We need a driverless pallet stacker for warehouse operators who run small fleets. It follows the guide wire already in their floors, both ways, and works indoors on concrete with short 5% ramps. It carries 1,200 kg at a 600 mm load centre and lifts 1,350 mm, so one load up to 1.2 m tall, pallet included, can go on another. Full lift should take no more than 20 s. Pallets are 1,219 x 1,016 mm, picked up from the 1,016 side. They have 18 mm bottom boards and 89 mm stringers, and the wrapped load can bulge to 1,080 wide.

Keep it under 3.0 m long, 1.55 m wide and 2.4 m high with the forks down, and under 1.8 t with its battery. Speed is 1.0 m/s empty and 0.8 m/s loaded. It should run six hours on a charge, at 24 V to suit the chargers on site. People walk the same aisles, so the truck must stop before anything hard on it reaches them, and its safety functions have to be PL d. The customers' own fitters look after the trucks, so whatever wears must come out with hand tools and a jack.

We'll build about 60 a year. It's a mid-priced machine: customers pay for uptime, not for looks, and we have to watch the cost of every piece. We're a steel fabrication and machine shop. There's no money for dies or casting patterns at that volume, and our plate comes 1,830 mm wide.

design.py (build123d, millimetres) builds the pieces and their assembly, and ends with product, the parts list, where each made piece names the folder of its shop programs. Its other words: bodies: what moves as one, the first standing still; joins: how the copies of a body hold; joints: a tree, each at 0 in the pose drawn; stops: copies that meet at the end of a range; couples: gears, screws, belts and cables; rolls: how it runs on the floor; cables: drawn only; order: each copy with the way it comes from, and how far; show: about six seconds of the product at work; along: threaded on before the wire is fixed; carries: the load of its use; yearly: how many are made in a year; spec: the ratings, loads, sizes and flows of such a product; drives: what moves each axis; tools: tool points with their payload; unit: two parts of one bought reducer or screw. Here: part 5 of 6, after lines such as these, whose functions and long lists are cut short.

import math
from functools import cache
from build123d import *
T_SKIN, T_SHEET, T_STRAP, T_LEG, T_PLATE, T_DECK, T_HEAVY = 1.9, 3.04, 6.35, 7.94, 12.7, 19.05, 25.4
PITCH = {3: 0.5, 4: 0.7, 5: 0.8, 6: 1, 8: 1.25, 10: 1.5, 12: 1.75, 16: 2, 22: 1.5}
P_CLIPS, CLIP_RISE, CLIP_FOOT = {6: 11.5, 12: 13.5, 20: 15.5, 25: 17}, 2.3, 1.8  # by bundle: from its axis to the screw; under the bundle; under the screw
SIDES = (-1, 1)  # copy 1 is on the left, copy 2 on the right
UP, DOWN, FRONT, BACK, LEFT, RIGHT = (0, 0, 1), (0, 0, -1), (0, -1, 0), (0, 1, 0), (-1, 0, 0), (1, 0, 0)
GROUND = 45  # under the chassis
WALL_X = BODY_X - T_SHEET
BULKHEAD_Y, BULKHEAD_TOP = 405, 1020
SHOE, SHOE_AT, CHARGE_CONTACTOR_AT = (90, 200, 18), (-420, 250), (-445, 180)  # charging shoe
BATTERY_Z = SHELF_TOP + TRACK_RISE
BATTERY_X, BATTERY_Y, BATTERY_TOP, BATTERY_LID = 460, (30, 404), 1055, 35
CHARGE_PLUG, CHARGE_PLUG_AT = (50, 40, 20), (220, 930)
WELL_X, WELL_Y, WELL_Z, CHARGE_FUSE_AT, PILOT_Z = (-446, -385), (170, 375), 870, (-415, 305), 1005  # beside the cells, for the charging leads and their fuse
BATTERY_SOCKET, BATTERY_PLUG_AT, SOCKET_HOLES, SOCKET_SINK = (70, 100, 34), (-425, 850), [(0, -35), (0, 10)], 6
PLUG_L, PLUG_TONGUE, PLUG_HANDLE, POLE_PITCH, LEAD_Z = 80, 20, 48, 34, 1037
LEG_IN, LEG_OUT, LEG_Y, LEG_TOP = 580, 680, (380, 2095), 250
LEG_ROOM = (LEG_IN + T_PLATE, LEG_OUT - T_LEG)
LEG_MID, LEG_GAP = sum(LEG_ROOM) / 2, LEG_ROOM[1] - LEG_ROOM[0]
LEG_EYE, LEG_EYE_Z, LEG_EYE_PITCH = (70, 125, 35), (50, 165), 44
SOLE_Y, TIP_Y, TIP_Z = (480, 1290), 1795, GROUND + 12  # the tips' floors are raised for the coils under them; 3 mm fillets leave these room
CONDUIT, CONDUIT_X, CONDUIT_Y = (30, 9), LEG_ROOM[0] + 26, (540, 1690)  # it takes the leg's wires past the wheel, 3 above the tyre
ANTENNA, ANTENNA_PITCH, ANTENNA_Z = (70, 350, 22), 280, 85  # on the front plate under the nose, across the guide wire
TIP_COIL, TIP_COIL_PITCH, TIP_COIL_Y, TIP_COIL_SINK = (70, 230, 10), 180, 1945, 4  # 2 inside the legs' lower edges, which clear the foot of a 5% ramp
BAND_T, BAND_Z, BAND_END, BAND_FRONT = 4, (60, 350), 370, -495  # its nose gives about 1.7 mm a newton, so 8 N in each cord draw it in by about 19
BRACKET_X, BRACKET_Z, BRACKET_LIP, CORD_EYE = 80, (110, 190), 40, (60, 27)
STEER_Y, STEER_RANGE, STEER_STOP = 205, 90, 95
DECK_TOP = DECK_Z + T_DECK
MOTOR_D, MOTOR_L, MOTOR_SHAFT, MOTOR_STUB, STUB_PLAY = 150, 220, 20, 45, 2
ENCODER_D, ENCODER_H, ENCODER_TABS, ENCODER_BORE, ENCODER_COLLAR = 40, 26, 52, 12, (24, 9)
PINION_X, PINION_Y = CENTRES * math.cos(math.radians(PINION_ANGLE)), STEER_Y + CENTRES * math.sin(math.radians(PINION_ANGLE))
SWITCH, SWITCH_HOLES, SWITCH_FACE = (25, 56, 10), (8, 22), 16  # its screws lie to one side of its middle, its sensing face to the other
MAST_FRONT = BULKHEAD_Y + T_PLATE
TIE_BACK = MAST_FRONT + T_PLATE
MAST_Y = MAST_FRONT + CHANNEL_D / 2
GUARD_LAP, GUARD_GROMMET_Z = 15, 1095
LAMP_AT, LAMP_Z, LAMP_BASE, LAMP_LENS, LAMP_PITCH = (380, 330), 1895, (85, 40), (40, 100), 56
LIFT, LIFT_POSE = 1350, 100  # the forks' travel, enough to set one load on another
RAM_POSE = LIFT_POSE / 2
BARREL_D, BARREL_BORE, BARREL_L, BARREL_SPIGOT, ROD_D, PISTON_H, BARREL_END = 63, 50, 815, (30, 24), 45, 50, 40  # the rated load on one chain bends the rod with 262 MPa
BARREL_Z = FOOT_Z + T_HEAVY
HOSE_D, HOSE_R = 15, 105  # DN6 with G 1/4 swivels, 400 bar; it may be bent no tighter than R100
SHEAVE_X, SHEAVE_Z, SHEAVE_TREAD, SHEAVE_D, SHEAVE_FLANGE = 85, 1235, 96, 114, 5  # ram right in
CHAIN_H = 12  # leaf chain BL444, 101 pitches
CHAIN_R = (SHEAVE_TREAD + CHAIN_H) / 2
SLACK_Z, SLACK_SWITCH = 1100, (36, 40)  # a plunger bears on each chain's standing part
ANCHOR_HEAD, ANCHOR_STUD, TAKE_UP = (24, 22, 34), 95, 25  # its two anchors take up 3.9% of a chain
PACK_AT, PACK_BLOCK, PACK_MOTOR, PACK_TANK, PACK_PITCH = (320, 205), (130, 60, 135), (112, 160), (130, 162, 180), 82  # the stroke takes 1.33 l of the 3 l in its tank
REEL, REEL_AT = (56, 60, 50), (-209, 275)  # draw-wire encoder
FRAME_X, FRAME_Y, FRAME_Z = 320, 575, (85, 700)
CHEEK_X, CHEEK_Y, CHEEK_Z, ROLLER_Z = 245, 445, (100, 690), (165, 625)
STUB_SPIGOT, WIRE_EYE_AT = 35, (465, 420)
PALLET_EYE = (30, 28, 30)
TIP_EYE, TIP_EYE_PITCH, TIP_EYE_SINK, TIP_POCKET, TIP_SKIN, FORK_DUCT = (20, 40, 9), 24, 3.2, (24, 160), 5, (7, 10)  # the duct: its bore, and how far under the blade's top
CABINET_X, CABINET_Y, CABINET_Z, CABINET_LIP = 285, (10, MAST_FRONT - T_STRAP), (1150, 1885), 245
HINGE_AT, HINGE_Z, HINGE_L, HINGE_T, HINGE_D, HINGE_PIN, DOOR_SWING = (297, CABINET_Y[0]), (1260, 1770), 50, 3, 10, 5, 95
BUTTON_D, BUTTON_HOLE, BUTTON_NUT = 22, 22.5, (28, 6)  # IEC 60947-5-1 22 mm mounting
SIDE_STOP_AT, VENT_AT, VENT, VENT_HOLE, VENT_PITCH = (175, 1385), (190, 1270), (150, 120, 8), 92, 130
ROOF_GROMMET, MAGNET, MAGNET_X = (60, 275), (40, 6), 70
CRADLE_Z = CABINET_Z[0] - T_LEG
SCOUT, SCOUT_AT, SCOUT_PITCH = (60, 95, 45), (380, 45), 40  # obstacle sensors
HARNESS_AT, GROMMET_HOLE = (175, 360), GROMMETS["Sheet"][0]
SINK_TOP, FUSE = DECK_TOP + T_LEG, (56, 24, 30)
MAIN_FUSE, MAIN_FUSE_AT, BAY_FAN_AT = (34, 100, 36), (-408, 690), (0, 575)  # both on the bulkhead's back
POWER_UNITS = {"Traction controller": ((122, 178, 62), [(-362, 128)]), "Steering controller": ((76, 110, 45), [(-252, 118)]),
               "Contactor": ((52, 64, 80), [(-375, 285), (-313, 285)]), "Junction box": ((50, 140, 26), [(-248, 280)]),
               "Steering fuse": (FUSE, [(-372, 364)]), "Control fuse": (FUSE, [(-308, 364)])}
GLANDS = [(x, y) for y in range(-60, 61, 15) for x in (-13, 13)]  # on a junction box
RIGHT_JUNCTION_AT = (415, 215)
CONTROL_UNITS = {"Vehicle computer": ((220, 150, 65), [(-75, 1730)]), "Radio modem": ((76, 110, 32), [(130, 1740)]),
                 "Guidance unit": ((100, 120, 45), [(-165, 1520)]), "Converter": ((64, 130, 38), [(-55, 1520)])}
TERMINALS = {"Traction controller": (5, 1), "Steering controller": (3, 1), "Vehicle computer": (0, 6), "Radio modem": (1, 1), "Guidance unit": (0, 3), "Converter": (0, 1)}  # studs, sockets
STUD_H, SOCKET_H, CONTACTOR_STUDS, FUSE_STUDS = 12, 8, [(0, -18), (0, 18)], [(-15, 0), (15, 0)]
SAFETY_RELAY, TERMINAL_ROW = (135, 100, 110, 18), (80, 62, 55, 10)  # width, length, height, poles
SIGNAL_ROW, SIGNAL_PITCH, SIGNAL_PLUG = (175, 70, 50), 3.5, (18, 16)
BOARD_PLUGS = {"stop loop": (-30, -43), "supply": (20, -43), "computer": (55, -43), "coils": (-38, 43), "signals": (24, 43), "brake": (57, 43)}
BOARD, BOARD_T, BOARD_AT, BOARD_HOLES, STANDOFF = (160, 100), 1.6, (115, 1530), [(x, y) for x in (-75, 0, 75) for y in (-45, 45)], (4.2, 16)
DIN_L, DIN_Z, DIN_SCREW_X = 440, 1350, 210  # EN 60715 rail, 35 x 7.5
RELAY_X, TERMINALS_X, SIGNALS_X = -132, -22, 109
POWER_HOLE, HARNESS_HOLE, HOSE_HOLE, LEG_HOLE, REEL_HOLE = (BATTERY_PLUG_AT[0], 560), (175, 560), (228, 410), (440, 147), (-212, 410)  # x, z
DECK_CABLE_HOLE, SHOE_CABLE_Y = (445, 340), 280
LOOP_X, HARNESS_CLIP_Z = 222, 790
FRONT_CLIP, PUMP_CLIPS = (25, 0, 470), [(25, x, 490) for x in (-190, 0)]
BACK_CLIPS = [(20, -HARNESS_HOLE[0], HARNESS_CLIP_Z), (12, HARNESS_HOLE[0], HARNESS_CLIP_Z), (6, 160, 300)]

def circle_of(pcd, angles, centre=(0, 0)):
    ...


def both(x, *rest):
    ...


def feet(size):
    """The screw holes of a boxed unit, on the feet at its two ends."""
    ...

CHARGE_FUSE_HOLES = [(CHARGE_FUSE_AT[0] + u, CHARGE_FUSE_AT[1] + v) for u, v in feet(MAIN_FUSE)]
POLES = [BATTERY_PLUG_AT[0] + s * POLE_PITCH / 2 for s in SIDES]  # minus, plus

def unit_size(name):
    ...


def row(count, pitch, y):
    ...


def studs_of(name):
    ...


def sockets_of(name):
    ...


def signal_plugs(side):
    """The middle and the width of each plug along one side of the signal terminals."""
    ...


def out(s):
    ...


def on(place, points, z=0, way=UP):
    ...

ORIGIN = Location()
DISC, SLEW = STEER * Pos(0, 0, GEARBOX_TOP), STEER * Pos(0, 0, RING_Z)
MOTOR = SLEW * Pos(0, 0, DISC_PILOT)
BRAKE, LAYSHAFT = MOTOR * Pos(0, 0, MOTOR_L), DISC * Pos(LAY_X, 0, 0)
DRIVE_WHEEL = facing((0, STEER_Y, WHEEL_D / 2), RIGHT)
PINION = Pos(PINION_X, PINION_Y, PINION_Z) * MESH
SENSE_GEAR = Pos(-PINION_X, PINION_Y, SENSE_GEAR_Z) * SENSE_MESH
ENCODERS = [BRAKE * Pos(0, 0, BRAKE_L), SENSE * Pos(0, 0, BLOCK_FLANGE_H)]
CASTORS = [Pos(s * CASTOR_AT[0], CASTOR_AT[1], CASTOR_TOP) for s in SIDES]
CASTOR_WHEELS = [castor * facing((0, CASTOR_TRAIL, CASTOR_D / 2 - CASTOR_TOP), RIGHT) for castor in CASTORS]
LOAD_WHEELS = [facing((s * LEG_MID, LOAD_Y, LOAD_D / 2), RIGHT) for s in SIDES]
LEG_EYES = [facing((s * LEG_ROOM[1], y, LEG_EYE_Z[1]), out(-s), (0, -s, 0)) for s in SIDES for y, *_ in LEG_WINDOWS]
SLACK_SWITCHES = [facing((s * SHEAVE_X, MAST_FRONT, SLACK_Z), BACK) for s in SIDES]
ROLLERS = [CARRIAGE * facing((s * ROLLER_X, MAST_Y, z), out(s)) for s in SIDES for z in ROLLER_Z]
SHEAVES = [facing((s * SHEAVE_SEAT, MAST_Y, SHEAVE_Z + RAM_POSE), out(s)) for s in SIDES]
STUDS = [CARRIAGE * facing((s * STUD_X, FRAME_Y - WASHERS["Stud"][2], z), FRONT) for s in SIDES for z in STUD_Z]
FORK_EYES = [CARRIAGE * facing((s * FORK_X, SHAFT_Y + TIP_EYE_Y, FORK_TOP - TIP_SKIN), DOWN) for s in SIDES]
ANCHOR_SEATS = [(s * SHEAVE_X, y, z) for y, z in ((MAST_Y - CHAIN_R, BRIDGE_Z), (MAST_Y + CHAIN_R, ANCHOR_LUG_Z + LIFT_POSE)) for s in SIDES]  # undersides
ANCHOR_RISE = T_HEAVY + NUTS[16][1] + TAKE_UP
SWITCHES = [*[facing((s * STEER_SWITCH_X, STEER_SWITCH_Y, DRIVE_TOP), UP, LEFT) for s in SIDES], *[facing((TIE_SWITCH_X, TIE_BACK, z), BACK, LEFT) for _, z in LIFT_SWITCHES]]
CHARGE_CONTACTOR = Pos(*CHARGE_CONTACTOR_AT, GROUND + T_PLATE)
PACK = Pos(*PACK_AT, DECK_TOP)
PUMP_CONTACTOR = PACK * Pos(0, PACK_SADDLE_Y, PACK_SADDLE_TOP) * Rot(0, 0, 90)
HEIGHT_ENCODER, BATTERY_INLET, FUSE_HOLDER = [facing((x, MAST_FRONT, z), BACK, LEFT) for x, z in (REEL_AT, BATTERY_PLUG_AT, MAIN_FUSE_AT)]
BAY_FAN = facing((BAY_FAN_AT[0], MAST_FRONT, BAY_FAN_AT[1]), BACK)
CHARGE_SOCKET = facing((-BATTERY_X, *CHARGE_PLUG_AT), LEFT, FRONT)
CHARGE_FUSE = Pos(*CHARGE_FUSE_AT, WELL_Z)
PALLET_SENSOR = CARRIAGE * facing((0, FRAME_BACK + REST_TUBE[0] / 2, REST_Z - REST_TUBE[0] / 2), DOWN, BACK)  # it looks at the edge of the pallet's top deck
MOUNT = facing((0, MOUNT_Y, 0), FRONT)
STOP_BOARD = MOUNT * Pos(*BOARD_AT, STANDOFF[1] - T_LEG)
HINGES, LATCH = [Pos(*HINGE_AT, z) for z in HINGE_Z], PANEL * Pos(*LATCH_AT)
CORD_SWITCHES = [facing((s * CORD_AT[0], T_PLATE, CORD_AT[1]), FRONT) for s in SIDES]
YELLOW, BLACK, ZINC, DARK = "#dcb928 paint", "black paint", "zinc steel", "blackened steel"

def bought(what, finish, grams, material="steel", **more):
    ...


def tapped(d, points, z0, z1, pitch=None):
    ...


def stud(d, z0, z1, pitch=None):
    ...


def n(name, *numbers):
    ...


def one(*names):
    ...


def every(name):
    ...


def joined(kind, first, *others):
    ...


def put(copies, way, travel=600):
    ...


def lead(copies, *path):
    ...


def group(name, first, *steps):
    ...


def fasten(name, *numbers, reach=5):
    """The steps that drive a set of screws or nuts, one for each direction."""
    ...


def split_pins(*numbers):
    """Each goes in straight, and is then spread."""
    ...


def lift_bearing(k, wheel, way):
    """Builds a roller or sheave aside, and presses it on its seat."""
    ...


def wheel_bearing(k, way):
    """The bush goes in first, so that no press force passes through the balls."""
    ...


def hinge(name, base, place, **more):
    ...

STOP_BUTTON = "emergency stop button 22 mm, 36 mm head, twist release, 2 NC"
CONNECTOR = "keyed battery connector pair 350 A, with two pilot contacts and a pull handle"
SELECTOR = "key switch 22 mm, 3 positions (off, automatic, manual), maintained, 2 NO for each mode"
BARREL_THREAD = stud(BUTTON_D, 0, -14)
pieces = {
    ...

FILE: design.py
    "Battery": bought("lead-acid traction battery 24 V 480 Ah in a steel tray", "#6f8285 paint", 400000,
                      threads=[{"male": False, "d": 5, "pitch": PITCH[5], "from": [-BATTERY_X, CHARGE_PLUG_AT[0] + u, CHARGE_PLUG_AT[1] - BATTERY_Z + v],
                                "to": [12 - BATTERY_X, CHARGE_PLUG_AT[0] + u, CHARGE_PLUG_AT[1] - BATTERY_Z + v]} for u, v in feet(CHARGE_PLUG)]
                      + tapped(5, CHARGE_FUSE_HOLES, WELL_Z - BATTERY_Z, WELL_Z - BATTERY_Z - 12)),
    "Battery socket": bought(CONNECTOR, "grey plastic", 400, "PC"),
    "Battery plug": bought(CONNECTOR, "grey plastic", 450, "PC"),
    "Charge plug": bought("keyed charging connector 120 A, with a pilot contact that the charger's plug opens", "#9a2c1c plastic", 120, "PC"),
    "Charging shoe": bought("two-pole floor charging contact 100 A", "copper", 700, "copper"),
    "Traction controller": bought("DC traction and pump motor controller 24 V, 250 A and 200 A, CAN", "aluminium", 2000, "aluminium"),
    "Steering controller": bought("servo motor controller 24 V 50 A, CAN", "aluminium", 550, "aluminium"),
    "Contactor": bought("contactor 24 V coil 7 W, 300 A, with mirror contact and coil suppressor", "black plastic", 700, "PBT-GF30"),
    **{f"{name} fuse": bought(f"covered fuse holder with strip fuse {amps} A, studs 61 apart", "black plastic", 180, "PBT-GF30") for name, amps in (("Main", 300), ("Charge", 150))},
    **{f"{name} fuse": bought(f"fuse holder with strip fuse {amps} A, studs 30 apart", "white plastic", 70, "PBT-GF30") for name, amps in (("Steering", 50), ("Control", 30))},
    "Junction box": bought("junction box 24 V, 18 keyed sockets, wired through, with a CAN input and output module", "#d8a020 plastic", 220, "PBT-GF30"),
    "Height encoder": bought("draw-wire encoder 2000 mm, 24 V", "aluminium", 450, "aluminium"),
    "Limit switch": bought("inductive proximity switch 24 V, 8 mm range, flat", "#e07818 plastic", 40, "PBT-GF30"),
    "Pallet sensor": bought("photoelectric sensor 24 V, 300 mm range", "#2050a0 plastic", 60, "ABS"),
    "Leg eye": bought("photoelectric side sensor 24 V, 1 m range", "black plastic", 260, "ABS", threads=tapped(5, both(LEG_EYE_PITCH / 2, 0), 0, 15)),
    "Obstacle sensor": bought("ultrasonic safety sensor 24 V, PL d, protective field on two channels, warning field to 2.5 m on its own output", "black plastic", 280, "ABS", threads=tapped(6, [(0, s * SCOUT_PITCH / 2) for s in SIDES], 0, 15)),
    "Guide antenna": bought("inductive guide-wire antenna 24 V, potted", "#a4a8b4 plastic", 800, "ABS"),
    "Tip coil": bought("cross-coil guide-wire antenna with marker coil 24 V, flat, potted", "#a4a8b4 plastic", 250, "ABS"),
    "Tip bumper": bought("foam safety bumper 24 V, 2 NC, 60 mm overtravel, on a backing plate", "#dcb928 plastic", 600, "polyurethane"),
    "Cord switch": bought("slack-cord safety switch 24 V, 2 NC, spring-tensioned to 8 N", YELLOW, 210, "zinc", threads=stud(BUTTON_D, 0, T_PLATE + 9)),
    "Slack chain switch": bought("slack-chain safety switch 24 V, 2 NC, sprung plunger 20 N, 22 mm mounting", "black plastic", 120, "zinc", threads=stud(BUTTON_D, 0, T_SHEET + 8)),
    "Vehicle computer": bought("vehicle computer 24 V 25 W, CAN", "dark grey paint", 2200, "aluminium"),
    "Radio modem": bought("radio modem 24 V 4 W", "#2a4a7a paint", 300, "aluminium"),
    "Guidance unit": bought("guide-wire interpreter 24 V 3 W, three antennas and two marker coils", "grey paint", 500, "aluminium"),
    "Converter": bought("isolated DC converter 24 V to 24 V 100 W", "aluminium", 450, "aluminium"),
    "Mounting rail": bought("top-hat rail EN 60715 35 x 7.5, 440 long", ZINC, 150),
    "Safety relay": bought("modular safety relay 24 V, PL d, 40 inputs, with speed monitor, mode, enabling and watchdog inputs, four outputs 6 A each through two force-guided contacts, "
                           "feedback loop, manual reset, on a rail clip", "yellow plastic", 900, "PA6"),
    "Terminal row": bought("fuse terminal block, 10 poles 10 A, on a rail clip", "grey plastic", 190, "PA6"),
    "Signal terminals": bought("pluggable double-deck terminal block, 100 poles 10 A, with keyed plugs and screen clamps, on a rail clip", "grey plastic", 520, "PA6"),
    "Filter fan": bought("filter fan 24 V 3 W, 92 mm cut-out", "#6d7468 plastic", 260, "ABS"),
    "Outlet filter": bought("outlet filter, 92 mm cut-out", "#6d7468 plastic", 140, "ABS"),
    "Stop button": bought(STOP_BUTTON, "black plastic", 42, "PA6", threads=BARREL_THREAD),
    "Stop button head": bought(STOP_BUTTON, "#d8281c plastic", 14, "PA6"),
    "Key switch": bought(SELECTOR, "black plastic", 60, "PA6", threads=BARREL_THREAD),
    "Switch key": bought(SELECTOR, "chrome", 24, "zinc"),
    "Text display": bought("text display 24 V 1 W, 22 mm mounting", "#2c68a8 plastic", 60, "PC", threads=BARREL_THREAD),
    "Number display": bought("red LED number display 24 V 1 W, 22 mm mounting", "#e03028 plastic", 45, "PC", threads=BARREL_THREAD),
    "Key": bought("lit push button 24 V, rectangular, 22 mm mounting", "#2454a8 plastic", 35, "PC", threads=BARREL_THREAD),
    "Aerial": bought("whip aerial, 22 mm mounting", "black plastic", 40, "ABS", threads=BARREL_THREAD),
    "Horn": bought("warning horn with flash lamp 24 V 8 W", "black plastic", 600, "ABS"),
    "Horn lens": bought("warning horn with flash lamp 24 V 8 W", "#f0d0c0 plastic", 12, "PC"),
    "Pendant": bought("joystick pendant 24 V, with a three-position enabling switch of two channels", "black plastic", 650, "ABS"),
    "Lamp base": bought("LED warning lamp 24 V 3 W", "black plastic", 170, "ABS", threads=tapped(5, both(LAMP_PITCH / 2, 0), 0, -15)),
    "Lamp lens": bought("LED warning lamp 24 V 3 W", "#8c1c14 plastic", 50, "PC"),
    "Pallet": bought("wooden pallet 48 x 40 inch", "pine", 17000, "pine", prop=True),
    "Cartons": bought("wrapped stack of cartons", "#8f7258 paint", 180000, "card", prop=True),
    "Film roll": bought("roll of black film", "black plastic", 5000, "HDPE", prop=True),
}

bodies = {
    "frame": [],
    "steering": one("Slewing ring inner", "Gear disc", "Stop arm", "Gearbox housing", "Traction stator", "Brake body", "Speed encoder") + n("Encoder screw", 1, 2)
    + [c for name in ("Disc screw", "Motor screw", "Gearbox screw", "Brake screw", "Arm screw") for c in every(name)],
    "traction": one("Gearbox hub", "Drive wheel", "Drive tyre") + every("Wheel screw"),
    "traction rotor": one("Traction rotor", "Gearbox input", "Brake disc", "Speed encoder hub", "Encoder set screw"),
    "layshaft": one("Gearbox layshaft"),
    "pinion": one("Steering output", "Pinion", "Pinion washer", "Pinion screw"),
    "encoder": one("Encoder shaft", "Encoder gear", "Gear set screw", "Angle encoder hub") + n("Encoder set screw", 2) + n("Encoder bearing inner", 1, 2),
    "ram": one("Cylinder ram", "Crosshead", "Crosshead set screw", "Guide slider", "Chain keeper") + every("Slider screw") + n("Lift bearing inner", 5, 6) + n("Shaft circlip", 5, 6),
    "lift": one("Carriage frame", "Rest tube", "Backrest", "Hanger shaft", "Wire eye", "Pallet sensor", "Pallet", "Cartons", "Film roll")
    + [c for name in ("Carriage cheek", "Anchor lug", "Carriage ear", "Fork", "Fork collar", "Fork eye", "Shaft keeper", "Collar set screw", "Pallet sensor screw") for c in n(name, 1, 2)]
    + [c for name in ("Roller stub", "Side stud", "Stud washer", "Eccentric bush", "Stud nut", "Lift bearing inner", "Shaft circlip", "Keeper screw", "Fork eye screw") for c in n(name, 1, 2, 3, 4)]
    + [c for name in ("Chain anchor", "Anchor nut", "Anchor lock nut", "Split pin") for c in n(name, 3, 4)] + n("Clip 6", 6, 7) + n("Clip screw", 11, 12),
    "door": one("Left door post", "Right door post", "Lower panel", "Operator panel", "Middle panel", "Top panel", "Text display", "Number display", "Stop button", "Stop button head", "Latch housing", "Latch nut")
    + n("Door rail", 1, 2, 3) + n("Tube plug", 1, 2) + n("Key", 1, 2) + n("Door leaf", 1, 2) + n("Hinge screw", 5, 6, 7, 8) + every("Panel screw") + every("Panel nut"),
    "latch": one("Latch spindle", "Latch cam", "Cam screw"),
    **{f"castor {k}": [f"Castor fork-{k}"] for k in (1, 2)},
    **{f"castor wheel {k}": [f"Castor wheel-{k}"] for k in (1, 2)},
    **{f"load wheel {k}": [f"Load wheel-{k}", f"Load tyre-{k}", *n("Wheel bearing outer", 2 * k - 1, 2 * k)] for k in (1, 2)},
    **{f"roller {k}": [f"Mast roller-{k}", f"Lift bearing outer-{k}", f"Bore circlip-{k}"] for k in (1, 2, 3, 4)},
    **{f"side roller {k}": [f"Side roller outer-{k}"] for k in (1, 2, 3, 4)},
    **{f"sheave {k}": [f"Sheave-{k}", f"Lift bearing outer-{k + 4}", f"Bore circlip-{k + 4}"] for k in (1, 2)},
}

SHELLS, POSTS = [{1: f"Left {name}-1", 2: f"Right {name}-1"} for name in ("leg shell", "door post")]
DECKS = {1: "Drive deck-1", 2: "Pump deck-1"}
STANDOFFS = n("Standoff", *range(1, len(BOARD_HOLES) + 1))
joins = [  # welds are MIG fillets, stitched on thin sheet
    *joined("weld", "Bulkhead-1", *DECKS.values(), *n("Drive pad", 3, 4), "Cylinder foot-1", "Cylinder bridge-1"),
    *joined("weld", "Front plate-1", *DECKS.values(), *n("Drive pad", 1, 2)),
    *joined("weld", "Guide bar-1", *n("Mast tie", 2, 3, 4)),
    *[j for k in (1, 2) for j in (
        *joined("weld", "Bulkhead-1", f"Side plate-{k}", f"Battery wall-{k}", f"Mast channel-{k}", f"Mast rib-{k}"),
        *joined("weld", f"Side plate-{k}", "Front plate-1", DECKS[k], f"Floor plate-{k}", f"Battery wall-{k}", f"Cross tube-{k}", f"Leg front-{k}"),
        *joined("weld", f"Mast channel-{k}", *n("Mast tie", 1, 2, 3, 4), *one("Cable guard", "Lower mast guard", "Upper mast guard"), f"Cross tube-{k}", f"Bottom stop-{k}", f"Lamp bracket-{k}"),
        *joined("weld", f"Mast rib-{k}", "Cylinder foot-1", "Cylinder bridge-1"),
        *joined("weld", f"Leg plate-{k}", f"Cross tube-{k}", f"Leg front-{k}", f"Leg sole-{k}", f"Leg tip-{k}"),
        *joined("weld", f"Floor plate-{k}", "Front plate-1", "Bulkhead-1"), [f"Nose cap-{k}", "Nose cover-1", "weld"],
        *joined("weld", SHELLS[k], f"Leg plate-{k}", f"Leg sole-{k}", f"Leg tip-{k}", f"Bumper post-{k}", f"Leg conduit-{k}"),
        [f"Bumper post-{k}", f"Leg front-{k}", "weld"], [f"Ledge-{k}", f"Battery wall-{k}", "weld"],
        *joined("weld", f"Castor shelf-{k}", f"Side plate-{k}", f"Leg front-{k}", f"Bumper post-{k}"),
        *joined("weld", "Carriage frame-1", f"Carriage cheek-{k}", f"Anchor lug-{k}", f"Carriage ear-{k}"),
        *joined("weld", f"Carriage cheek-{k}", *n("Roller stub", 2 * k - 1, 2 * k)),
        [f"Carriage ear-{k}", "Backrest-1", "weld"], [f"Cabinet hanger-{k}", "Cabinet wrap-1", "weld"], [f"Handle-{k}", "Cradle-1", "weld"],
        *joined("weld", POSTS[k], *n("Door rail", 1, 2, 3)),
        [f"Tube plug-{k}", POSTS[k], "press"],
        [f"Pendant magnet-{k}", "Pendant-1", "glue"], [f"Pendant magnet-{k}", "Cabinet roof-1", "magnet"],
        [f"Bore circlip-{k + 4}", f"Sheave-{k}", "snap"], [f"Shaft circlip-{k + 4}", "Crosshead-1", "snap"],
        *joined("press", f"Load wheel-{k}", *n("Wheel bearing outer", 2 * k - 1, 2 * k)),
        [f"Encoder bearing outer-{k}", "Encoder block-1", "glue"], [f"Encoder bearing inner-{k}", "Encoder shaft-1", "glue"],  # retaining compound
        [f"Lift bearing outer-{k + 4}", f"Sheave-{k}", "press"], [f"Lift bearing inner-{k + 4}", "Crosshead-1", "press"])],
    *[j for k in (1, 2, 3, 4) for j in (
        [f"Axle bush-{k}", f"Wheel bearing inner-{k}", "press"], [f"Lift bearing outer-{k}", f"Mast roller-{k}", "press"], [f"Lift bearing inner-{k}", f"Roller stub-{k}", "press"],
        [f"Bore circlip-{k}", f"Mast roller-{k}", "snap"], [f"Shaft circlip-{k}", f"Roller stub-{k}", "snap"])],
    *joined("press", "Mounting plate-1", *STANDOFFS),
    *joined("press", "Drive plate-1", *n("Dowel", 1, 2, 3)),
    *joined("press", "Cabinet wrap-1", *n("Clinch nut M4", 1, 2, 3, 4), *n("Clinch nut M5", 3, 4, 5, 6)),
    *joined("press", "Cabinet floor-1", *n("Clinch nut M6", 1, 2, 3, 4)), *joined("press", "Cabinet roof-1", *n("Clinch nut M5", 1, 2)),
    ["Rest tube-1", "Carriage frame-1", "weld"],
    *joined("weld", "Cabinet wrap-1", "Cabinet floor-1", "Cabinet roof-1"),
    *joined("clamp", "Mounting rail-1", "Safety relay-1", "Terminal row-1", "Signal terminals-1"),
    *joined("glue", "Bulkhead-1", *n("Battery buffer", 1, 2)),
    ["Hood plug-1", "Hood-1", "snap"], ["Nose plug-1", "Nose cover-1", "snap"],
    *joined("rests", "Battery-1", *n("Roller track", 1, 2)), *joined("rests", "Battery gate-1", *n("Battery wall", 1, 2)),
    ["Cartons-1", "Pallet-1", "rests"], ["Film roll-1", "Cartons-1", "rests"],
]

joints = [
    hinge("steering", "frame", SLEW, range=[-STEER_RANGE, STEER_RANGE]),  # its switches and then its lugs lie just beyond
    hinge("traction", "steering", DRIVE_WHEEL),
    hinge("layshaft", "steering", LAYSHAFT),
    hinge("traction rotor", "steering", SLEW),
    hinge("pinion", "frame", PINION),
    hinge("encoder", "frame", SENSE_GEAR),
    {"name": "ram", "type": "slide", "on": "frame", "moves": "ram", "at": [0, MAST_Y, BARREL_Z + BARREL_L], "axis": list(UP), "range": [-RAM_POSE, LIFT / 2 - RAM_POSE]},
    {"name": "lift", "type": "slide", "on": "frame", "moves": "lift", "at": [0, MAST_Y, LIFT_POSE + sum(ROLLER_Z) / 2], "axis": list(UP), "range": [-LIFT_POSE, LIFT - LIFT_POSE]},
    *[hinge(f"load wheel {k}", "frame", place) for k, place in enumerate(LOAD_WHEELS, 1)],
    *[hinge(f"castor {k}", "frame", place) for k, place in enumerate(CASTORS, 1)],
    *[hinge(f"castor wheel {k}", f"castor {k}", place) for k, place in enumerate(CASTOR_WHEELS, 1)],
    hinge("door", "frame", HINGES[0], range=[0, DOOR_SWING], after={"latch": 90}),
    hinge("latch", "door", LATCH, range=[0, 90], holds_by=["Latch housing-1", "Latch spindle-1"]),
    *[hinge(f"roller {k}", "lift", place) for k, place in enumerate(ROLLERS, 1)],
    *[hinge(f"side roller {k}", "lift", place) for k, place in enumerate(STUDS, 1)],
    *[hinge(f"sheave {k}", "ram", place) for k, place in enumerate(SHEAVES, 1)],
]

order = [
    # The chassis and mast are welded, then painted
    {"put": ["Bulkhead-1"]},
    put([*DECKS.values(), *n("Drive pad", 3, 4)], FRONT),
    *[step for k, s in zip((1, 2), SIDES) for step in (put(f"Side plate-{k}", out(s)), put(f"Floor plate-{k}", DOWN), put(f"Battery wall-{k}", UP), put(f"Ledge-{k}", UP))],
    put("Front plate-1", FRONT), put(n("Drive pad", 1, 2), UP), put(n("Mast rib", 1, 2), BACK), put(one("Cylinder foot", "Cylinder bridge"), BACK),
    put(n("Mast tie", 1), BACK), put(n("Mast channel", 1, 2), BACK), put(n("Mast tie", 2, 3, 4), FRONT), put(one("Lower mast guard", "Upper mast guard"), FRONT), put("Cable guard-1", BACK), put("Guide bar-1", BACK),
    put(n("Bottom stop", 1, 2), DOWN), put(n("Lamp bracket", 1, 2), FRONT),
    put(n("Cross tube", 1, 2), BACK), put(n("Leg front", 1, 2), UP), put(n("Leg plate", 1, 2), UP), put(n("Leg sole", 1, 2) + n("Leg tip", 1, 2), DOWN),
    *[step for k in (1, 2) for step in (group(f"leg shell {k}", SHELLS[k], put(f"Leg conduit-{k}", DOWN, 300)), put(f"@leg shell {k}", UP))],
    put(n("Bumper post", 1, 2), FRONT), put(n("Castor shelf", 1, 2), UP),
    # Grommets and clips go into the bare chassis
    put(n("Deck grommet", 1, 2, 3), UP, 40), put(n("Bulkhead grommet", 1, 2, 3, 4, 5) + n("Leg grommet", 1, 2), FRONT, 40),
    *[lead(f"Bulkhead grommet-{k}", (s * 30, 0, 0), (0, -55, 0), (0, 0, -200)) for k, s in zip((6, 7), SIDES)],
    put(n("Sheet grommet", 4, 5), FRONT, 30), put(n("Clip 25", 2, 3), FRONT, 40), lead(n("Clip screw", 2, 3), (0, -40, 0), (0, 0, 800)),
    put(one("Clip 20", "Clip 12") + n("Clip 6", 1, 2, 3, 4, 5), BACK, 300), *fasten("Clip screw", *range(4, 11), reach=300),
    put("Clip 25-1", UP), lead("Clip screw-1", (0, 40, 0), (0, 0, 800)),
    lead("Contactor-3", (0, 0, 20), (200, 0, 0), (0, 0, -400)), lead(n("Contactor screw", 1, 2), (0, 0, 100), (200, 0, 0), (0, 0, -400)),
    # The carriage is welded aside and painted, then takes its rollers
    group("carriage weldment", "Carriage frame-1", put(n("Carriage cheek", 1, 2) + n("Anchor lug", 1, 2), FRONT, 200),
          put(n("Roller stub", 1, 2), LEFT, 100), put(n("Roller stub", 3, 4), RIGHT, 100), put(["Rest tube-1", *n("Carriage ear", 1, 2)], BACK, 200), put("Backrest-1", BACK, 100),
          *[step for k in (1, 2, 3, 4) for step in lift_bearing(k, f"Mast roller-{k}", out(-1 if k < 3 else 1))],
          lead(n("Eccentric bush", 1, 2, 3, 4), (0, 19, 0), (0, 0, 100)), put(n("Stud washer", 1, 2, 3, 4), FRONT, 20),
          *[lead([f"Side stud-{k}", f"Side roller outer-{k}"], (0, -34, 0), (0, 0, 60)) for k in (1, 2, 3, 4)], lead(n("Stud nut", 1, 2, 3, 4), (0, 9, 0), (0, 0, 100)),
          put("Wire eye-1", RIGHT, 30), put("Pallet sensor-1", DOWN, 50), *fasten("Pallet sensor screw"), put(n("Clip 6", 6, 7), FRONT, 30), *fasten("Clip screw", 11, 12),
          put(n("Anchor lock nut", 3, 4), UP, 40), put(n("Chain anchor", 3, 4), UP, 100), *fasten("Anchor nut", 3, 4), *split_pins(3, 4)),
    # Load wheels and what lies under the truck
    *[step for k, s in zip((1, 2), SIDES) for step in (
        group(f"load wheel {k}", [f"Load wheel-{k}", f"Load tyre-{k}"], *wheel_bearing(2 * k - 1, RIGHT), *wheel_bearing(2 * k, LEFT)),
        put(f"@load wheel {k}", DOWN, 300), put(f"Load axle-{k}", out(s), 120))],
    *fasten("Axle screw"), put(n("Leg eye", 1, 2, 3, 4), DOWN, 200), *fasten("Leg eye screw"),
    *[put([f"Castor {part}-{k}" for part in ("plate", "fork", "wheel")], DOWN, 200) for k in (1, 2)], *fasten("Castor screw"),
    put(n("Tip coil", 1, 2) + one("Charging shoe"), DOWN, 100), *fasten("Tip coil screw"), *fasten("Shoe screw"), put(n("Tip bumper", 1, 2), BACK, 100), *fasten("Tip bumper screw", reach=80),
    put("Guide antenna-1", FRONT, 100), *fasten("Antenna screw"), put(n("Limit switch", 3, 4), BACK, 300), *fasten("Switch screw", 5, 6, 7, 8),
    # The drive is built and run on the bench
    group("drive", "Drive plate-1", put(n("Dowel", 1, 2, 3), DOWN, 40), put(n("Steering lug", 1, 2) + n("Limit switch", 1, 2), UP, 60), *fasten("Lug screw"), *fasten("Switch screw", 1, 2, 3, 4),
          put(one("Slewing ring outer", "Slewing ring inner"), DOWN, 100), *fasten("Ring screw"), put("Gear disc-1", DOWN, 100), *fasten("Disc screw"), put("Stop arm-1", UP, 100), *fasten("Arm screw"),
          put(one("Traction stator", "Traction rotor"), UP, 200), *fasten("Motor screw"), put(one("Brake body", "Brake disc"), UP, 150), *fasten("Brake screw"),
          put(one("Speed encoder", "Speed encoder hub"), UP, 100), *fasten("Encoder screw", 1, 2), *fasten("Encoder set screw", 1),
          put(one("Gearbox housing", "Gearbox input", "Gearbox layshaft", "Gearbox hub"), DOWN, 100), *fasten("Gearbox screw"),
          lead(one("Drive wheel", "Drive tyre"), (-45, 0, 0), (0, 0, -400)), *fasten("Wheel screw", reach=60),
          put(one("Steering gearmotor", "Steering output"), UP, 300), *fasten("Gearmotor screw"), put("Pinion-1", DOWN, 300), put("Pinion washer-1", DOWN, 300), *fasten("Pinion screw"),
          group("encoder shaft", "Encoder shaft-1", put(["Encoder bearing inner-1", "Encoder bearing outer-1"], DOWN, 80), put(["Encoder bearing inner-2", "Encoder bearing outer-2"], UP, 50),
                put("Encoder block-1", DOWN, 120)),
          put("@encoder shaft", UP, 400), *fasten("Block screw"), put("Encoder gear-1", DOWN, 300), *fasten("Gear set screw"),
          put(one("Angle encoder", "Angle encoder hub"), UP, 300), *fasten("Encoder screw", 3, 4), *fasten("Encoder set screw", 2)),
    # The chassis is lowered over it; the gap at each pad is measured and shimmed before its screw is tightened
    put("@drive", DOWN, 700), lead(n("Drive shim", 1, 2), (0, 40, 0), (0, 0, 800)), lead(n("Drive shim", 3, 4), (0, -40, 0), (0, 0, 800)), *fasten("Drive screw", reach=700),
    *[lead(f"Gear guard-{k}", (0, 0, -20), (s * 60, 0, 0), (0, 0, -400)) for k, s in zip((1, 2), SIDES)], *fasten("Guard screw"),
    # Power pack and power electrics
    lead("Junction box-2", (0, 0, 40), (-40, 0, 0), (0, 0, 800)), *fasten("Junction screw", reach=700),
    group("pack", "Power pack-1", put("Contactor-4", UP, 100), *fasten("Contactor screw", 3, 4)), put("@pack", UP, 800), *fasten("Pack screw", reach=400),
    group("power plate", "Heat plate-1", put([f"{name}-{k + 1}" for name, (_, places) in POWER_UNITS.items() for k in range(len(places))], UP, 120), *fasten("Power unit screw")),
    put("@power plate", UP, 800), *fasten("Heat plate screw", reach=700),
    *[lead(f"Cord switch-{k}", (0, 45, 0), (0, 0, 60), (-s * 30, 0, 0), (0, 0, 600)) for k, s in zip((1, 2), SIDES)], *fasten("Switch nut", 1, 2),
    put(one("Height encoder", "Main fuse") + n("Filter fan", 2), BACK, 300), put(one("Battery socket", "Battery plug"), BACK, 300), *fasten("Bulkhead screw"), *fasten("Socket screw"), *fasten("Fan screw"),
    group("shelf", "Battery shelf-1", put(n("Roller track", 1, 2), UP, 50), *fasten("Track screw")), put("@shelf", UP, 500), *fasten("Shelf screw"),
    # The lift
    lead(one("Cylinder barrel", "Cylinder ram"), (0, 0, 28), (0, 300, 0)), put("Cylinder clamp-1", BACK, 100), *fasten("Clamp screw"),
    put("Barrel washer-1", DOWN, 350), *fasten("Barrel screw", reach=350),
    put(n("Anchor lock nut", 1, 2), UP, 40), put(n("Chain anchor", 1, 2), UP, 100), *fasten("Anchor nut", 1, 2), *split_pins(1, 2),
    put(n("Slack chain switch", 1, 2), FRONT, 60), *fasten("Switch nut", 3, 4),
    group("crosshead", "Crosshead-1", *lift_bearing(5, "Sheave-1", LEFT), *lift_bearing(6, "Sheave-2", RIGHT)),
    put("@carriage weldment", UP, 2100), put("@crosshead", UP, 1100), *fasten("Crosshead set screw"),
    put("Guide slider-1", UP, 900), put("Chain keeper-1", UP, 900), *fasten("Slider screw", reach=900),  # once the chains lie on their sheaves
    put(n("Top stop", 1, 2), UP), *fasten("Stop screw"),
    # The forks stand on a pallet, and the carriage is brought to them; the left keeper stops the shaft
    *[group(f"fork {k}", f"Fork-{k}", put(f"Fork eye-{k}", DOWN, 40), *fasten("Fork eye screw", 2 * k - 1, 2 * k)) for k in (1, 2)],
    put("Shaft keeper-1", LEFT, 40), *fasten("Keeper screw", 1, 2), put("@fork 1", BACK, 200), put("@fork 2", BACK, 200), put(n("Fork collar", 1, 2), BACK, 200),
    put("Hanger shaft-1", RIGHT, 700), put("Shaft keeper-2", RIGHT, 40), *fasten("Keeper screw", 3, 4), *fasten("Collar set screw"),
    # Battery and covers
    put(n("Battery buffer", 1, 2), FRONT), group("battery", "Battery-1", put("Charge plug-1", LEFT, 40), put("Charge fuse-1", UP, 200), *fasten("Charge plug screw", reach=200)), put("@battery", FRONT),
    put("Battery gate-1", RIGHT, 1000), *fasten("Jack screw"), *fasten("Jack nut"),
    put(one("Body cover", "Rim band"), FRONT), *fasten("Cover screw"),
    group("nose", "Nose cover-1", put("Nose cap-1", UP, 50), put("Nose cap-2", DOWN, 50)), put("@nose", FRONT, 100), *fasten("Nose screw"), put("Nose plug-1", FRONT, 30),
    # The cabinet is fitted out and tested aside
    group("cabinet", "Cabinet wrap-1", put(n("Clinch nut M4", 1, 2), RIGHT, 20), put(n("Clinch nut M4", 3, 4) + n("Clinch nut M5", 3, 4, 5, 6), LEFT, 20),
          group("floor", "Cabinet floor-1", put(n("Clinch nut M6", 1, 2, 3, 4), UP, 20)), put("@floor", DOWN, 100),
          group("roof", "Cabinet roof-1", put(n("Clinch nut M5", 1, 2), DOWN, 20)), put("@roof", UP, 100), put(n("Cabinet hanger", 1, 2), BACK, 100),
          put(n("Sheet grommet", 1, 2), DOWN, 30), put("Sheet grommet-3", UP, 30), put(n("Isolator", 1, 2, 3, 4), FRONT), *fasten("Isolator back screw"),
          group("control plate", "Mounting plate-1", put(STANDOFFS, BACK, 30), put(one(*CONTROL_UNITS, "Stop board", "Mounting rail"), FRONT, 120),
                put("Terminal row-1", RIGHT, 400), put("Signal terminals-1", RIGHT, 300), put("Safety relay-1", LEFT, 200), *fasten("Control unit screw"), *fasten("Board screw"), *fasten("Rail screw")),
          put("@control plate", FRONT), *fasten("Isolator screw"),
          put("Filter fan-1", LEFT, 80), put("Outlet filter-1", RIGHT, 80), *fasten("Vent screw"),
          put(["Stop button-2", "Stop button head-2"], LEFT, 80), put(["Stop button-3", "Stop button head-3"], RIGHT, 80), put(one("Key switch", "Switch key"), RIGHT, 80), put("Aerial-1", UP, 40),
          lead("Cabinet nut-1", (90, 0, 0), (0, -400, 0)), lead(n("Cabinet nut", 2, 4), (-90, 0, 0), (0, -400, 0)), *fasten("Cabinet nut", 3),
          put(one("Horn", "Horn lens"), UP, 50), *fasten("Horn screw"),
          group("cradle", "Cradle-1", put(n("Handle", 1, 2), DOWN, 80), put(n("Obstacle sensor", 1, 2), UP, 60), *fasten("Sensor screw")),
          put("@cradle", DOWN, 120), *fasten("Cradle screw")),
    put("@cabinet", FRONT), put(n("Hanger washer", 1, 2, 3, 4), FRONT, 40), *fasten("Cabinet screw"),
    group("door", POSTS[1], put(n("Door rail", 1, 2, 3), RIGHT, 50), put(POSTS[2], RIGHT, 50), put(n("Tube plug", 1, 2), UP, 30),
          put(one("Lower panel", "Operator panel", "Middle panel", "Top panel"), FRONT, 60), *fasten("Panel screw"),
          put(one("Text display", "Number display") + n("Key", 1, 2), FRONT, 60), put(one("Stop button", "Stop button head"), FRONT, 60), *fasten("Panel nut"),
          *[put([f"Fixed leaf-{k}", f"Door leaf-{k}"], RIGHT, 30) for k in (1, 2)], *fasten("Hinge screw", 5, 6, 7, 8),
          put(one("Latch housing", "Latch spindle"), FRONT, 60), put("Latch nut-1", BACK, 60), put("Latch cam-1", BACK, 20), *fasten("Cam screw")),
    lead("@door", (35, 0, 0), (0, -200, 0)), *fasten("Hinge screw", 1, 2, 3, 4),
    group("pendant", "Pendant-1", put(n("Pendant magnet", 1, 2), DOWN, 20)), put("@pendant", UP, 300),
    *[put([f"Lamp base-{k}", f"Lamp lens-{k}"], out(s), 200) for k, s in zip((1, 2), SIDES)], *fasten("Lamp screw"),
    put("Hood-1", UP, 300), put(n("Hood washer", 1, 2, 3, 4), UP, 20), *fasten("Hood screw"), put("Hood plug-1", UP, 30),
    # Bumper, and the load
    group("bumper", "Bumper band-1", put("Cord bracket-1", BACK, 100), put(n("Bracket washer", 1, 2, 3), FRONT, 20), *fasten("Bracket screw"), *fasten("Bracket nut")), put("@bumper", FRONT),
    put("Clamp strip-1", LEFT, 30), put("Clamp strip-2", RIGHT, 30), *fasten("Band screw"),
    put("Pallet-1", BACK, 1600), put("Cartons-1", UP, 1200), put("Film roll-1", UP, 300),
]

RED, BLUE, GREY, RUBBER = "#b02418 rubber", "#2848a0 plastic", "grey plastic", "black rubber"
_ = None  # in a cable's corner: as at the corner before


def run(body, d, *corners, bend=3.2):
    """The points of a cable that is tied to one body, its corners rounded to so many diameters."""
    points = [Vector(corners[0])]
    for corner in corners[1:]:
        points.append(Vector([old if new is None else new for old, new in zip(points[-1], corner)]))
    ways = [(b - a).normalized() for a, b in zip(points, points[1:])]
    stations = [(points[0], ways[0])]
    for p, a, b in zip(points[1:], ways, ways[1:]):
        back = bend * d * math.tan(math.radians(a.get_angle(b)) / 2)
        stations += [(p - a * back, a), (p + b * back, b)]
    return [[body, [round(v, 1) for v in p], [round(v, 3) + 0 for v in way]] for p, way in [*stations, (points[-1], ways[-1])]]


def cable(d, finish, *corners, **more):
    return {"d": d, "finish": finish, "through": run("frame", d, *corners, **more)}


def loop(d, finish, fixed, body, moving, bight=()):
    """A cable that hangs slack between the frame and a body that moves."""
    return {"d": d, "finish": finish, "through": [*run("frame", d, *fixed), *bight, *run(body, d, *moving)]}


def at(place, x=0, y=0, z=0):
    return (place * Pos(x, y, z)).position


def down_to(end):
    return (end.X, end.Y, _), end


def back_to(end):
    return (end.X, _, end.Z), end


def terminals(name, points, rise, copy=0):
    place = on(MOUNT, CONTROL_UNITS[name][1]) if name in CONTROL_UNITS else on(ORIGIN, POWER_UNITS[name][1], SINK_TOP)
    return [at(place[copy], x, y, unit_size(name)[2] + rise) for x, y in points]


def poles(x, unit, side):
    width, length, height, count = unit
    return [at(MOUNT, x + u, DIN_Z + v, height - 5) for u, v in row(count, width / count, side * (length - 16) / 2)]


STUD = {name: terminals(name, studs_of(name), STUD_H) for name in TERMINALS}
SOCKET = {name: terminals(name, sockets_of(name), SOCKET_H) for name in TERMINALS}
(MINUS, PLUS, *MOTOR_LEADS, PUMP_LEAD), (STEER_PLUS, STEER_MINUS, STEER_LEADS) = STUD["Traction controller"], STUD["Steering controller"]
(LINE_OUT, LINK_END), (LINK_START, LINE_IN) = [terminals("Contactor", CONTACTOR_STUDS, STUD_H, k) for k in (0, 1)]
COILS = [terminals("Contactor", [(16, 0)], 0, k)[0] for k in (0, 1)]
(STEER_IN, STEER_OUT), (CONTROL_IN, CONTROL_OUT) = [terminals(f"{name} fuse", FUSE_STUDS, STUD_H) for name in ("Steering", "Control")]
CHARGE_OUT, CHARGE_IN, CHARGE_COIL = [at(CHARGE_CONTACTOR, x, y, unit_size("Contactor")[2] + STUD_H * (x == 0)) for x, y in (*CONTACTOR_STUDS, (16, 0))]
BOX = {-1: terminals("Junction box", GLANDS, STUD_H), 1: [at(Pos(*RIGHT_JUNCTION_AT, DECK_TOP), x, y, unit_size("Junction box")[2] + STUD_H) for x, y in GLANDS]}
PUMP_MINUS, PUMP_PLUS = [at(PACK, x, y, PACK_BLOCK[2] + 2) for x, y in both(18, -130)]
PUMP_OUT, PUMP_IN, PUMP_COIL = [at(PUMP_CONTACTOR, x, y, unit_size("Contactor")[2] + STUD_H * (x == 0)) for x, y in (*CONTACTOR_STUDS, (16, 0))]
FIELD, INNER = [{name: at(MOUNT, SIGNALS_X + x, DIN_Z + y, SIGNAL_ROW[2] + SIGNAL_PLUG[1]) for name, (x, y, width) in signal_plugs(s).items()} for s in SIDES]
HAND = {-1: "left", 1: "right"}
ROW_LOW, ROW_TOP = [poles(TERMINALS_X, TERMINAL_ROW, s) for s in SIDES]
RELAY_LOW, RELAY_TOP = [poles(RELAY_X, SAFETY_RELAY, s) for s in SIDES]
COMPUTER, PLUG = SOCKET["Vehicle computer"], {name: at(STOP_BOARD, x, y, BOARD_T) for name, (x, y) in BOARD_PLUGS.items()}
POLE_X, POLE_Y, HOLE_Z = [POWER_HOLE[0] + s * 9 for s in SIDES], MAST_FRONT + BATTERY_SOCKET[2] / 2, POWER_HOLE[1]
SOCKET_END, PLUG_END = BATTERY_PLUG_AT[1] - BATTERY_SOCKET[1] / 2, BATTERY_PLUG_AT[1] + BATTERY_SOCKET[1] / 2 + PLUG_L
UNDER_CABINET, BEHIND_BULKHEAD = GUARD_GROMMET_Z, MAST_FRONT + 35
IN_CLIP = {d: d / 2 + CLIP_RISE for d in P_CLIPS}  # a bundle's middle, off the face that its clip is on
FRONT_Y, PUMP_Y, PUMP_Z = T_PLATE + IN_CLIP[25], BULKHEAD_Y - IN_CLIP[25], PUMP_CLIPS[0][2]
ON_TIE, ON_CARRIAGE, BIGHT_Z = TIE_BACK + IN_CLIP[6], FRAME_Y - IN_CLIP[6], 560
BIGHT_R = (ON_CARRIAGE - ON_TIE) / 2

def chain(x):
    """From its anchor on the mast, over the sheave, down to the carriage."""
    pins = [[x, y, z + ANCHOR_RISE + ANCHOR_HEAD[2]] for _, y, z in ANCHOR_SEATS[1:3]]
    turns = [math.radians(a) for a in range(0, 181, 45)]
    wrap = [["ram", [x, MAST_Y - CHAIN_R * math.cos(a), SHEAVE_Z + RAM_POSE + CHAIN_R * math.sin(a)], [0, math.sin(a), math.cos(a)]] for a in turns]
    return {"d": CHAIN_H, "finish": DARK, "through": [["frame", pins[0], list(UP)], *wrap, ["lift", pins[1], list(DOWN)]]}


def into_cabinet(s, du, dv, end):
    """From under the cabinet, up through a grommet to a terminal."""
    x, y = s * HARNESS_AT[0] + du, HARNESS_AT[1] + dv
    return (x, y, _), (_, _, CABINET_Z[0] + 50), (end.X, end.Y - 50 - dv, end.Z - 80), (_, _, end.Z), end


def up_the_bulkhead(s, du, clip_du, clip_y, end):
    """Through the bulkhead, up its back by a clip, and forward again into the cabinet."""
    x = s * HARNESS_HOLE[0]
    return ((x + du, 375, HOLE_Z), (_, BEHIND_BULKHEAD, _), (_, _, HARNESS_CLIP_Z - 140), (x + clip_du, MAST_FRONT + clip_y, HARNESS_CLIP_Z - 50), (_, _, HARNESS_CLIP_Z + 50),
            (x + du, BEHIND_BULKHEAD, HARNESS_CLIP_Z + 170), (_, _, UNDER_CABINET), *into_cabinet(s, du, 0, end))


def through_roof(du, dv, end):
    return (ROOF_GROMMET[0] + du, ROOF_GROMMET[1] + dv, CABINET_Z[1] + 45), (_, _, end.Z + 60), (end.X, _, end.Z), end


def into_leg(s, k):
    """From a junction box, down through the deck, the bulkhead and the cross tube into the leg."""
    du, dv = circle_of(9, [90 * k])[0]
    x, z = s * LEG_HOLE[0] + du, LEG_HOLE[1] + dv
    return (BOX[s][7 + 2 * k], (_, _, 520 + 6 * k), (s * DECK_CABLE_HOLE[0] + du, DECK_CABLE_HOLE[1] + dv, _), (x, _, z), (_, MAST_Y - 6 + 6 * k, _), (s * (LEG_ROOM[0] + 14 + 6 * k), _, _))


def leg_wires(s):
    eyes, over = [at(place, z=LEG_EYE[2]) for place in LEG_EYES if place.position.X * s > 0], LEG_TOP - T_LEG - CONDUIT[1] + T_SKIN + 2.3
    past_wheel = ((_, _, over), (_, CONDUIT_Y[1] + 20, _))
    return [cable(4, RUBBER, *into_leg(s, 0), (_, eyes[0].Y, eyes[0].Z), eyes[0]),
            cable(4, RUBBER, *into_leg(s, 1), *past_wheel, (_, eyes[1].Y, eyes[1].Z), eyes[1]),
            cable(4, BLUE, *into_leg(s, 2), *past_wheel, (s * LEG_MID - s * 12, TIP_COIL_Y - 100, LEG_HOLE[1] + 40), (s * LEG_MID, TIP_COIL_Y, 120), (_, _, TIP_Z)),
            cable(4, "yellow plastic", *into_leg(s, 3), *past_wheel, (s * LEG_MID, LEG_Y[1] - 60, LEG_HOLE[1]), (_, LEG_Y[1], _))]


def in_cabinet(start, y, end, d=5):
    return cable(d, GREY, start, (_, y, _), *back_to(end))


def to_door(k, d, finish, start, end):
    """Beside the hinges it hangs in a loop 300 long, which draws out as the door opens."""
    return loop(d, finish, [start, (_, 120 + 8 * k, _), (_, _, 1570), (140, _, _), (_, _, 1440)], "door", [(205, 30 + 6 * k, 1440), (_, _, end.Z), (end.X, _, _), end])


# Supply rails; nothing is tied to the chassis. The battery's plug is the main switch: one pull on its handle parts it.
#   Battery, 24 V 480 Ah, 257 A rated and 444 A for 5 s: 350 A plug, 300 A fuse, two 300 A line contactors in series; then the traction controller
#     (traction 95 A, 250 A peak), the pump's own contactor (2.2 kW, 130 A) and, by a 50 A fuse, the steering controller (18 A, 50 A peak).
#     The charging shoe, 100 A, is dead until its own contactor closes. The charging plug, 120 A, has a 150 A fuse in the battery's tray.
#   Control, 24 V 10 A from behind the main fuse, by a 30 A fuse and the fused terminals: safety relay, stop board, brake, coils, valve, horn, lamps and fans.
#   Logic, 24 V 4 A from the converter: computer, radio, guidance unit, junction boxes, encoders, sensors and panel.
#   The key switch at "off" takes the supply from the safety relay and shuts the converter down.
# Drivers and inputs, each with its cable below
#   Traction motor and the pump motor's minus: traction controller, which ramps both. Steering motor and its encoder: steering controller.
#   Speed encoder: by the left junction box to the safety relay, and a buffered copy to the traction controller, which checks it against the armature's voltage.
#   The stop board switches seven returns: both line contactors, pump contactor, lowering valve, brake, horn, left lamp and right lamp.
#     It reads the first four back, and drops them all when the computer is silent for 0.1 s. The lamps flash in travel, and singly in a turn.
#     The valve is proportional and pressure-compensated: the forks sink at 100 mm/s at most, laden or empty, and creep at 20 mm/s for the last 50 mm each way.
#   Angle and height encoders, limit switches, leg eyes, charge contactor, bay fan: the junction boxes' CAN modules.
#   Nose antenna, and the tip coils that steer it forks first: guidance unit, by screened pairs of the harnesses. 5 mm of reading error is 6 at the leg tips.
#   Pallet sensor and fork eyes (in its cable), top switch, the obstacle sensors' warning outputs, pendant, displays and start key: vehicle computer.
# Safety relay, category 3
#   Inputs of two channels: three stop buttons, both cord switches, both tip bumpers, both obstacle sensors, both slack chain switches, the keyed safety encoder,
#     the pack's load switch, the key switch and the pendant's enabling switch. Further inputs: the charging plug's pilot loop and the computer's watchdog pulses.
#   Four outputs, each through a contact of both channels in series: one for each line contactor, one for the brake alone, and one for pump contactor and valve.
#     The brake's feed has a plug of its own, and nothing else lies on it, so its coil always empties into its 18 V clamp.
#     The line and pump contactors' mirror contacts lie in series with the reset key, so a welded one bars the next start.
#   All outputs drop while a charger is plugged in, and when the watchdog's pulses end: on a crash, a lost guide wire, a fault of a motor controller,
#     a transistor that reads back wrong, or forks that move unbidden.
#   A slack chain drops pump and valve. In "manual" the computer takes no orders, and the outputs close only while the enabling switch is held, at 0.3 m/s at most.
#     It then overrides a bumper, an obstacle sensor or a slack chain, so that the truck can be backed clear; nothing overrides a stop button.
#   The brake gives 20 N m x 36 / 0.125 m = 5760 N: 2.6 m/s2 empty and 1.7 laden, with the rotor's inertia, after 70 ms of delay. The drawn-in band leads the handles by 0.32 m.
#     Empty, from 1 m/s, the truck stops in 0.26 m, and in 0.29 m down a 5% ramp. Laden, from 0.8 m/s, it takes 0.25 m and 0.30 m; from 0.3 m/s, 0.05 m.
#   The speed monitor allows 1 m/s only while the load switch shows 15 to 30 bar (under 100 kg on raised forks), and else 0.8 m/s.
#     It allows 0.3 m/s forks first, and while something is in a protective field, 0.9 m ahead of the body: the band gives 0.31 m at the posts' outer edges, and the tip bumpers 0.06 m.
#     The warning fields reach 1.3 m further, and the computer slows to 0.3 m/s in 1.1 m of that. It keeps that speed too with the forks up or in a tight turn.
#   The bumper's cords are shortened until both switches close.
cables = [
    *[chain(s * SHEAVE_X) for s in SIDES],
    cable(HOSE_D, RUBBER, (HOSE_HOLE[0], PACK_AT[1] + 11, HOSE_HOLE[1]), (_, MAST_Y, _), (BARREL_D / 2 + 22, _, _), bend=HOSE_R / HOSE_D),  # 1/4 inch pressure hose
    *[cable(3, "#8a7a30 plastic", at(switch, z=T_PLATE + 15), (s * CORD_EYE[0], BAND_FRONT + CORD_EYE[1], BRACKET_Z[1])) for s, switch in zip(SIDES, CORD_SWITCHES)],  # bumper cords
    loop(1, "stainless steel", [at(HEIGHT_ENCODER, REEL[0] / 2 - 6, REEL[1] / 2 + 8, REEL[2] - 6), (_, _, 325)], "lift",
         [(14 - CHEEK_X, WIRE_EYE_AT[0], WIRE_EYE_AT[1] + LIFT_POSE - 20), (_, _, WIRE_EYE_AT[1] + LIFT_POSE - 4)]),  # draw wire
    # Power: 70 mm2 from the battery to the controller; 35 mm2 for the motors, 25 mm2 for charging, 10 mm2 for steering and control
    *[cable(16, colour, (x, BATTERY_Y[1] - 24, LEAD_Z), (_, POLE_Y, _), (_, _, PLUG_END)) for x, colour in zip(POLES, (RUBBER, RED))],
    cable(16, RUBBER, (POLES[0], POLE_Y, SOCKET_END), (POLE_X[0], _, HOLE_Z - 10), (_, MINUS.Y + 60, _), MINUS),
    cable(16, RED, (POLES[1], POLE_Y, SOCKET_END), (_, _, MAIN_FUSE_AT[1] + MAIN_FUSE[1] / 2)),
    cable(16, RED, (POLES[1], POLE_Y, MAIN_FUSE_AT[1] - MAIN_FUSE[1] / 2), (POLE_X[1], _, HOLE_Z - 10), (_, LINE_IN.Y + 20, _), LINE_IN),
    cable(16, RED, LINK_START, LINK_END), cable(16, RED, LINE_OUT, (PLUS.X + 5, PLUS.Y + 28, _), PLUS),
    cable(7, RED, LINE_OUT, (STEER_IN.X - 14, 295, _), (STEER_IN.X - 5, 335, _), STEER_IN), cable(7, RED, STEER_OUT, (_, _, 478), (STEER_PLUS.X - 14, 200, _), STEER_PLUS),
    cable(7, RED, LINE_IN, (CONTROL_IN.X + 5, 335, _), CONTROL_IN), cable(7, RUBBER, MINUS, (MINUS.X + 10, 165, 470), *down_to(STEER_MINUS)),
    cable(12, RED, LINE_OUT, (-345, 340, PUMP_Z - 6.2), (-280, PUMP_Y, _), (230, _, _), (_, 300, _), (_, 220, PUMP_IN.Z + 4), (_, PUMP_IN.Y, _), PUMP_IN),
    cable(12, RED, PUMP_OUT, (_, PUMP_PLUS.Y, _), PUMP_PLUS),
    cable(12, RUBBER, PUMP_LEAD, (-300, 240, PUMP_Z + 6.2), (-270, PUMP_Y, _), (244, _, _), (_, PUMP_MINUS.Y, _), PUMP_MINUS),
    # In the battery: the charging plug's plus by its fuse to the cells, its minus, and its pilot loop, which leaves by the battery plug
    cable(9, RED, at(CHARGE_SOCKET, 0, -6), (CHARGE_FUSE_AT[0], _, _), at(CHARGE_FUSE, 0, -MAIN_FUSE[1] / 2, MAIN_FUSE[2] - 8)),
    cable(9, RED, at(CHARGE_FUSE, 0, MAIN_FUSE[1] / 2, MAIN_FUSE[2] - 8), (_, WELL_Y[1], _)), cable(9, RUBBER, at(CHARGE_SOCKET, 6, 5), (WELL_X[1], _, _)),
    cable(4, "yellow plastic", at(CHARGE_SOCKET, -6, 5), (BATTERY_PLUG_AT[0], _, _), (_, _, PILOT_Z), (_, POLE_Y, _), (_, _, PLUG_END)),
    cable(4, "yellow plastic", (BATTERY_PLUG_AT[0], POLE_Y, SOCKET_END), (_, _, 785), (_, 465, 760), (_, _, HOLE_Z + 11), (_, 380, _), *down_to(BOX[-1][15])),
    cable(10, RUBBER, (SHOE_AT[0], SHOE_AT[1] + 7, GROUND), (_, _, 120), (-DECK_CABLE_HOLE[0], SHOE_CABLE_Y + 5.5, 250), (_, _, MINUS.Z + 25), MINUS),
    cable(10, RED, (SHOE_AT[0], SHOE_AT[1] - 7, GROUND), (_, _, 165), CHARGE_IN),
    cable(10, RED, CHARGE_OUT, (_, _, 220), (-DECK_CABLE_HOLE[0], SHOE_CABLE_Y - 5.5, 290), (_, _, 500), (LINE_IN.X - 40, LINE_IN.Y - 5, _), LINE_IN),
    cable(9, RUBBER, STEER_LEADS, (_, _, 520), (-100, 365, _), (PINION_X - 90, _, _), (PINION_X - 32, PINION_Y + 22, _)),
    # From one clip ahead of the motor, four cables arch over to it. Each arch is 300 or more long, and flattens as the wheel steers.
    *[loop(12, colour, [stud, (_, _, 510), (-230, 60, 475), (-130, FRONT_Y, 419 - 4.5 * s), (6.2 * s, _, _), (_, _, 590)], "steering", [(24 * s, STEER_Y - 86, 590), (_, _, at(MOTOR).Z + MOTOR_L - 15)])
      for s, stud, colour in zip(SIDES, MOTOR_LEADS, (RED, RUBBER))],
    loop(5, GREY, [BOX[-1][14], (_, _, 500), (-190, 70, 465), (-150, FRONT_Y + 8.3, 440), (0, _, _), (_, _, 615), (-60, 80, _)], "steering",
         [at(ENCODERS[0], 0, -ENCODER_D / 2 - v, ENCODER_H - 8) for v in (25, 10)]),
    loop(5, GREY, [BOX[-1][1], (_, _, 480), (-200, 45, _), (-130, FRONT_Y - 8.3, 440), (0, _, _), (_, _, 627), (-80, 70, _)], "steering", [(-30, STEER_Y - 65, 598), (_, STEER_Y - 40, _), (_, _, at(ENCODERS[0]).Z)]),
    # Signals in the body
    cable(4, GREY, BOX[-1][10], (_, _, 515), (9 - DECK_CABLE_HOLE[0], SHOE_CABLE_Y, _), (_, _, 165), *down_to(CHARGE_COIL)),
    cable(5, GREY, (PINION_X - 32, PINION_Y, 580), (-150, _, _), *down_to(SOCKET["Steering controller"][0] + (7, 0, 0))),
    cable(5, GREY, BOX[-1][0], (_, _, 485), *down_to(SOCKET["Traction controller"][0] + (7, 0, 0))),
    cable(5, GREY, BOX[-1][2], (_, _, 495), *down_to(SOCKET["Steering controller"][0] - (7, 0, 0))),
    *[cable(4, GREY, BOX[-1][k], (_, _, 470 + k), *down_to(coil)) for k, coil in zip((6, 8), COILS)],
    cable(5, GREY, at(ENCODERS[1], 0, -ENCODER_D / 2 - 10, ENCODER_H - 8), (_, BOX[-1][5].Y, _), (_, _, 440), *down_to(BOX[-1][5])),
    cable(5, GREY, at(HEIGHT_ENCODER, 0, 20, REEL[2] + 12), (_, _, REEL_HOLE[1]), (_, 370, _), (_, _, 450), *down_to(BOX[-1][17])),
    cable(4, GREY, at(BAY_FAN, VENT_HOLE / 2 - 2, 0, -35), (_, 366, _), (100, 372, 605), (BOX[1][14].X, _, _), *down_to(BOX[1][14])),
    *[{"d": 3, "finish": RUBBER, "through": run("lift", 3, at(eye, 0, TIP_EYE[1] / 2, FORK_DUCT[1] - TIP_SKIN), (_, PALLET_SENSOR.position.Y, _), (s * 60, _, _), (s * PALLET_EYE[1] / 2, _, LIFT_POSE + 88))}
      for s, eye in zip(SIDES, FORK_EYES)],
    cable(5, GREY, BOX[1][2], (_, _, 535), (PACK_AT[0] + 47, PACK_AT[1], _)),  # lowering valve
    cable(4, GREY, BOX[1][0], (_, _, PUMP_COIL.Z + 30), *down_to(PUMP_COIL)),
    cable(5, "yellow plastic", BOX[1][6], (_, _, 580), *down_to(at(PACK, -10, 0, PACK_BLOCK[2] + 50))),  # load switch
    cable(4, BLUE, BOX[1][17], (_, _, 500), (DECK_CABLE_HOLE[0] - 7, DECK_CABLE_HOLE[1] + 6, _), (_, _, 300), (WALL_X - 120, 30, ANTENNA_Z), (0, _, _), (_, 0, _)),
    cable(6, RUBBER, at(SWITCHES[2], 0, SWITCH[1] / 2, 5), (_, _, 215), (BACK_CLIPS[2][1], MAST_FRONT + IN_CLIP[6], 250), (_, _, 470), (_, BEHIND_BULKHEAD, 510), (_, _, HOLE_Z), (_, 380, _),
          (BOX[1][10].X, _, HOLE_Z + 20), *down_to(BOX[1][10])),
    *[wire for s, switch, cord in zip(SIDES, SWITCHES, CORD_SWITCHES) for wire in (
        cable(4, RUBBER, at(switch, 0, SWITCH[1] / 2, 5), (_, 165, _), (s * 198, _, _), (_, _, 505 + s * 60), *down_to(BOX[s][3])),
        cable(5, "yellow plastic", at(cord, z=-65), (_, 105, _), (_, _, 545), *down_to(BOX[s][4])),
        *leg_wires(s),
        cable(12, GREY, BOX[s][12], (_, _, HOLE_Z), *up_the_bulkhead(s, 0, 0, IN_CLIP[12], FIELD[f"{HAND[s]} harness"])),  # harness
        cable(4, RUBBER, (s * SCOUT_AT[0], SCOUT_AT[1] + SCOUT[1] / 2, CABINET_Z[0] + 23), (_, 130, _), (_, _, CRADLE_Z - 14), (s * HARNESS_AT[0], _, _), *into_cabinet(s, 0, -11, FIELD[f"{HAND[s]} sensor"])),
        cable(4, "yellow plastic", at(SLACK_SWITCHES[s > 0], z=-SLACK_SWITCH[1]), (_, HARNESS_AT[1] - 20, _), (s * (HARNESS_AT[0] - 8), _, _), *into_cabinet(s, -8 * s, -9, FIELD[f"{HAND[s]} chain"])),
        cable(5, RUBBER, (s * LAMP_AT[0], LAMP_AT[1], LAMP_Z), (_, _, CABINET_Z[1] + 45), *through_roof(7 * s, 7, PLUG["signals"] + (5 * s - 5, 0, 0))))],
    # To the cabinet, and in it
    cable(7, RED, CONTROL_OUT, (-230, 340, HOLE_Z), *up_the_bulkhead(-1, 11, 3.8, IN_CLIP[20] + 5, ROW_LOW[1])),
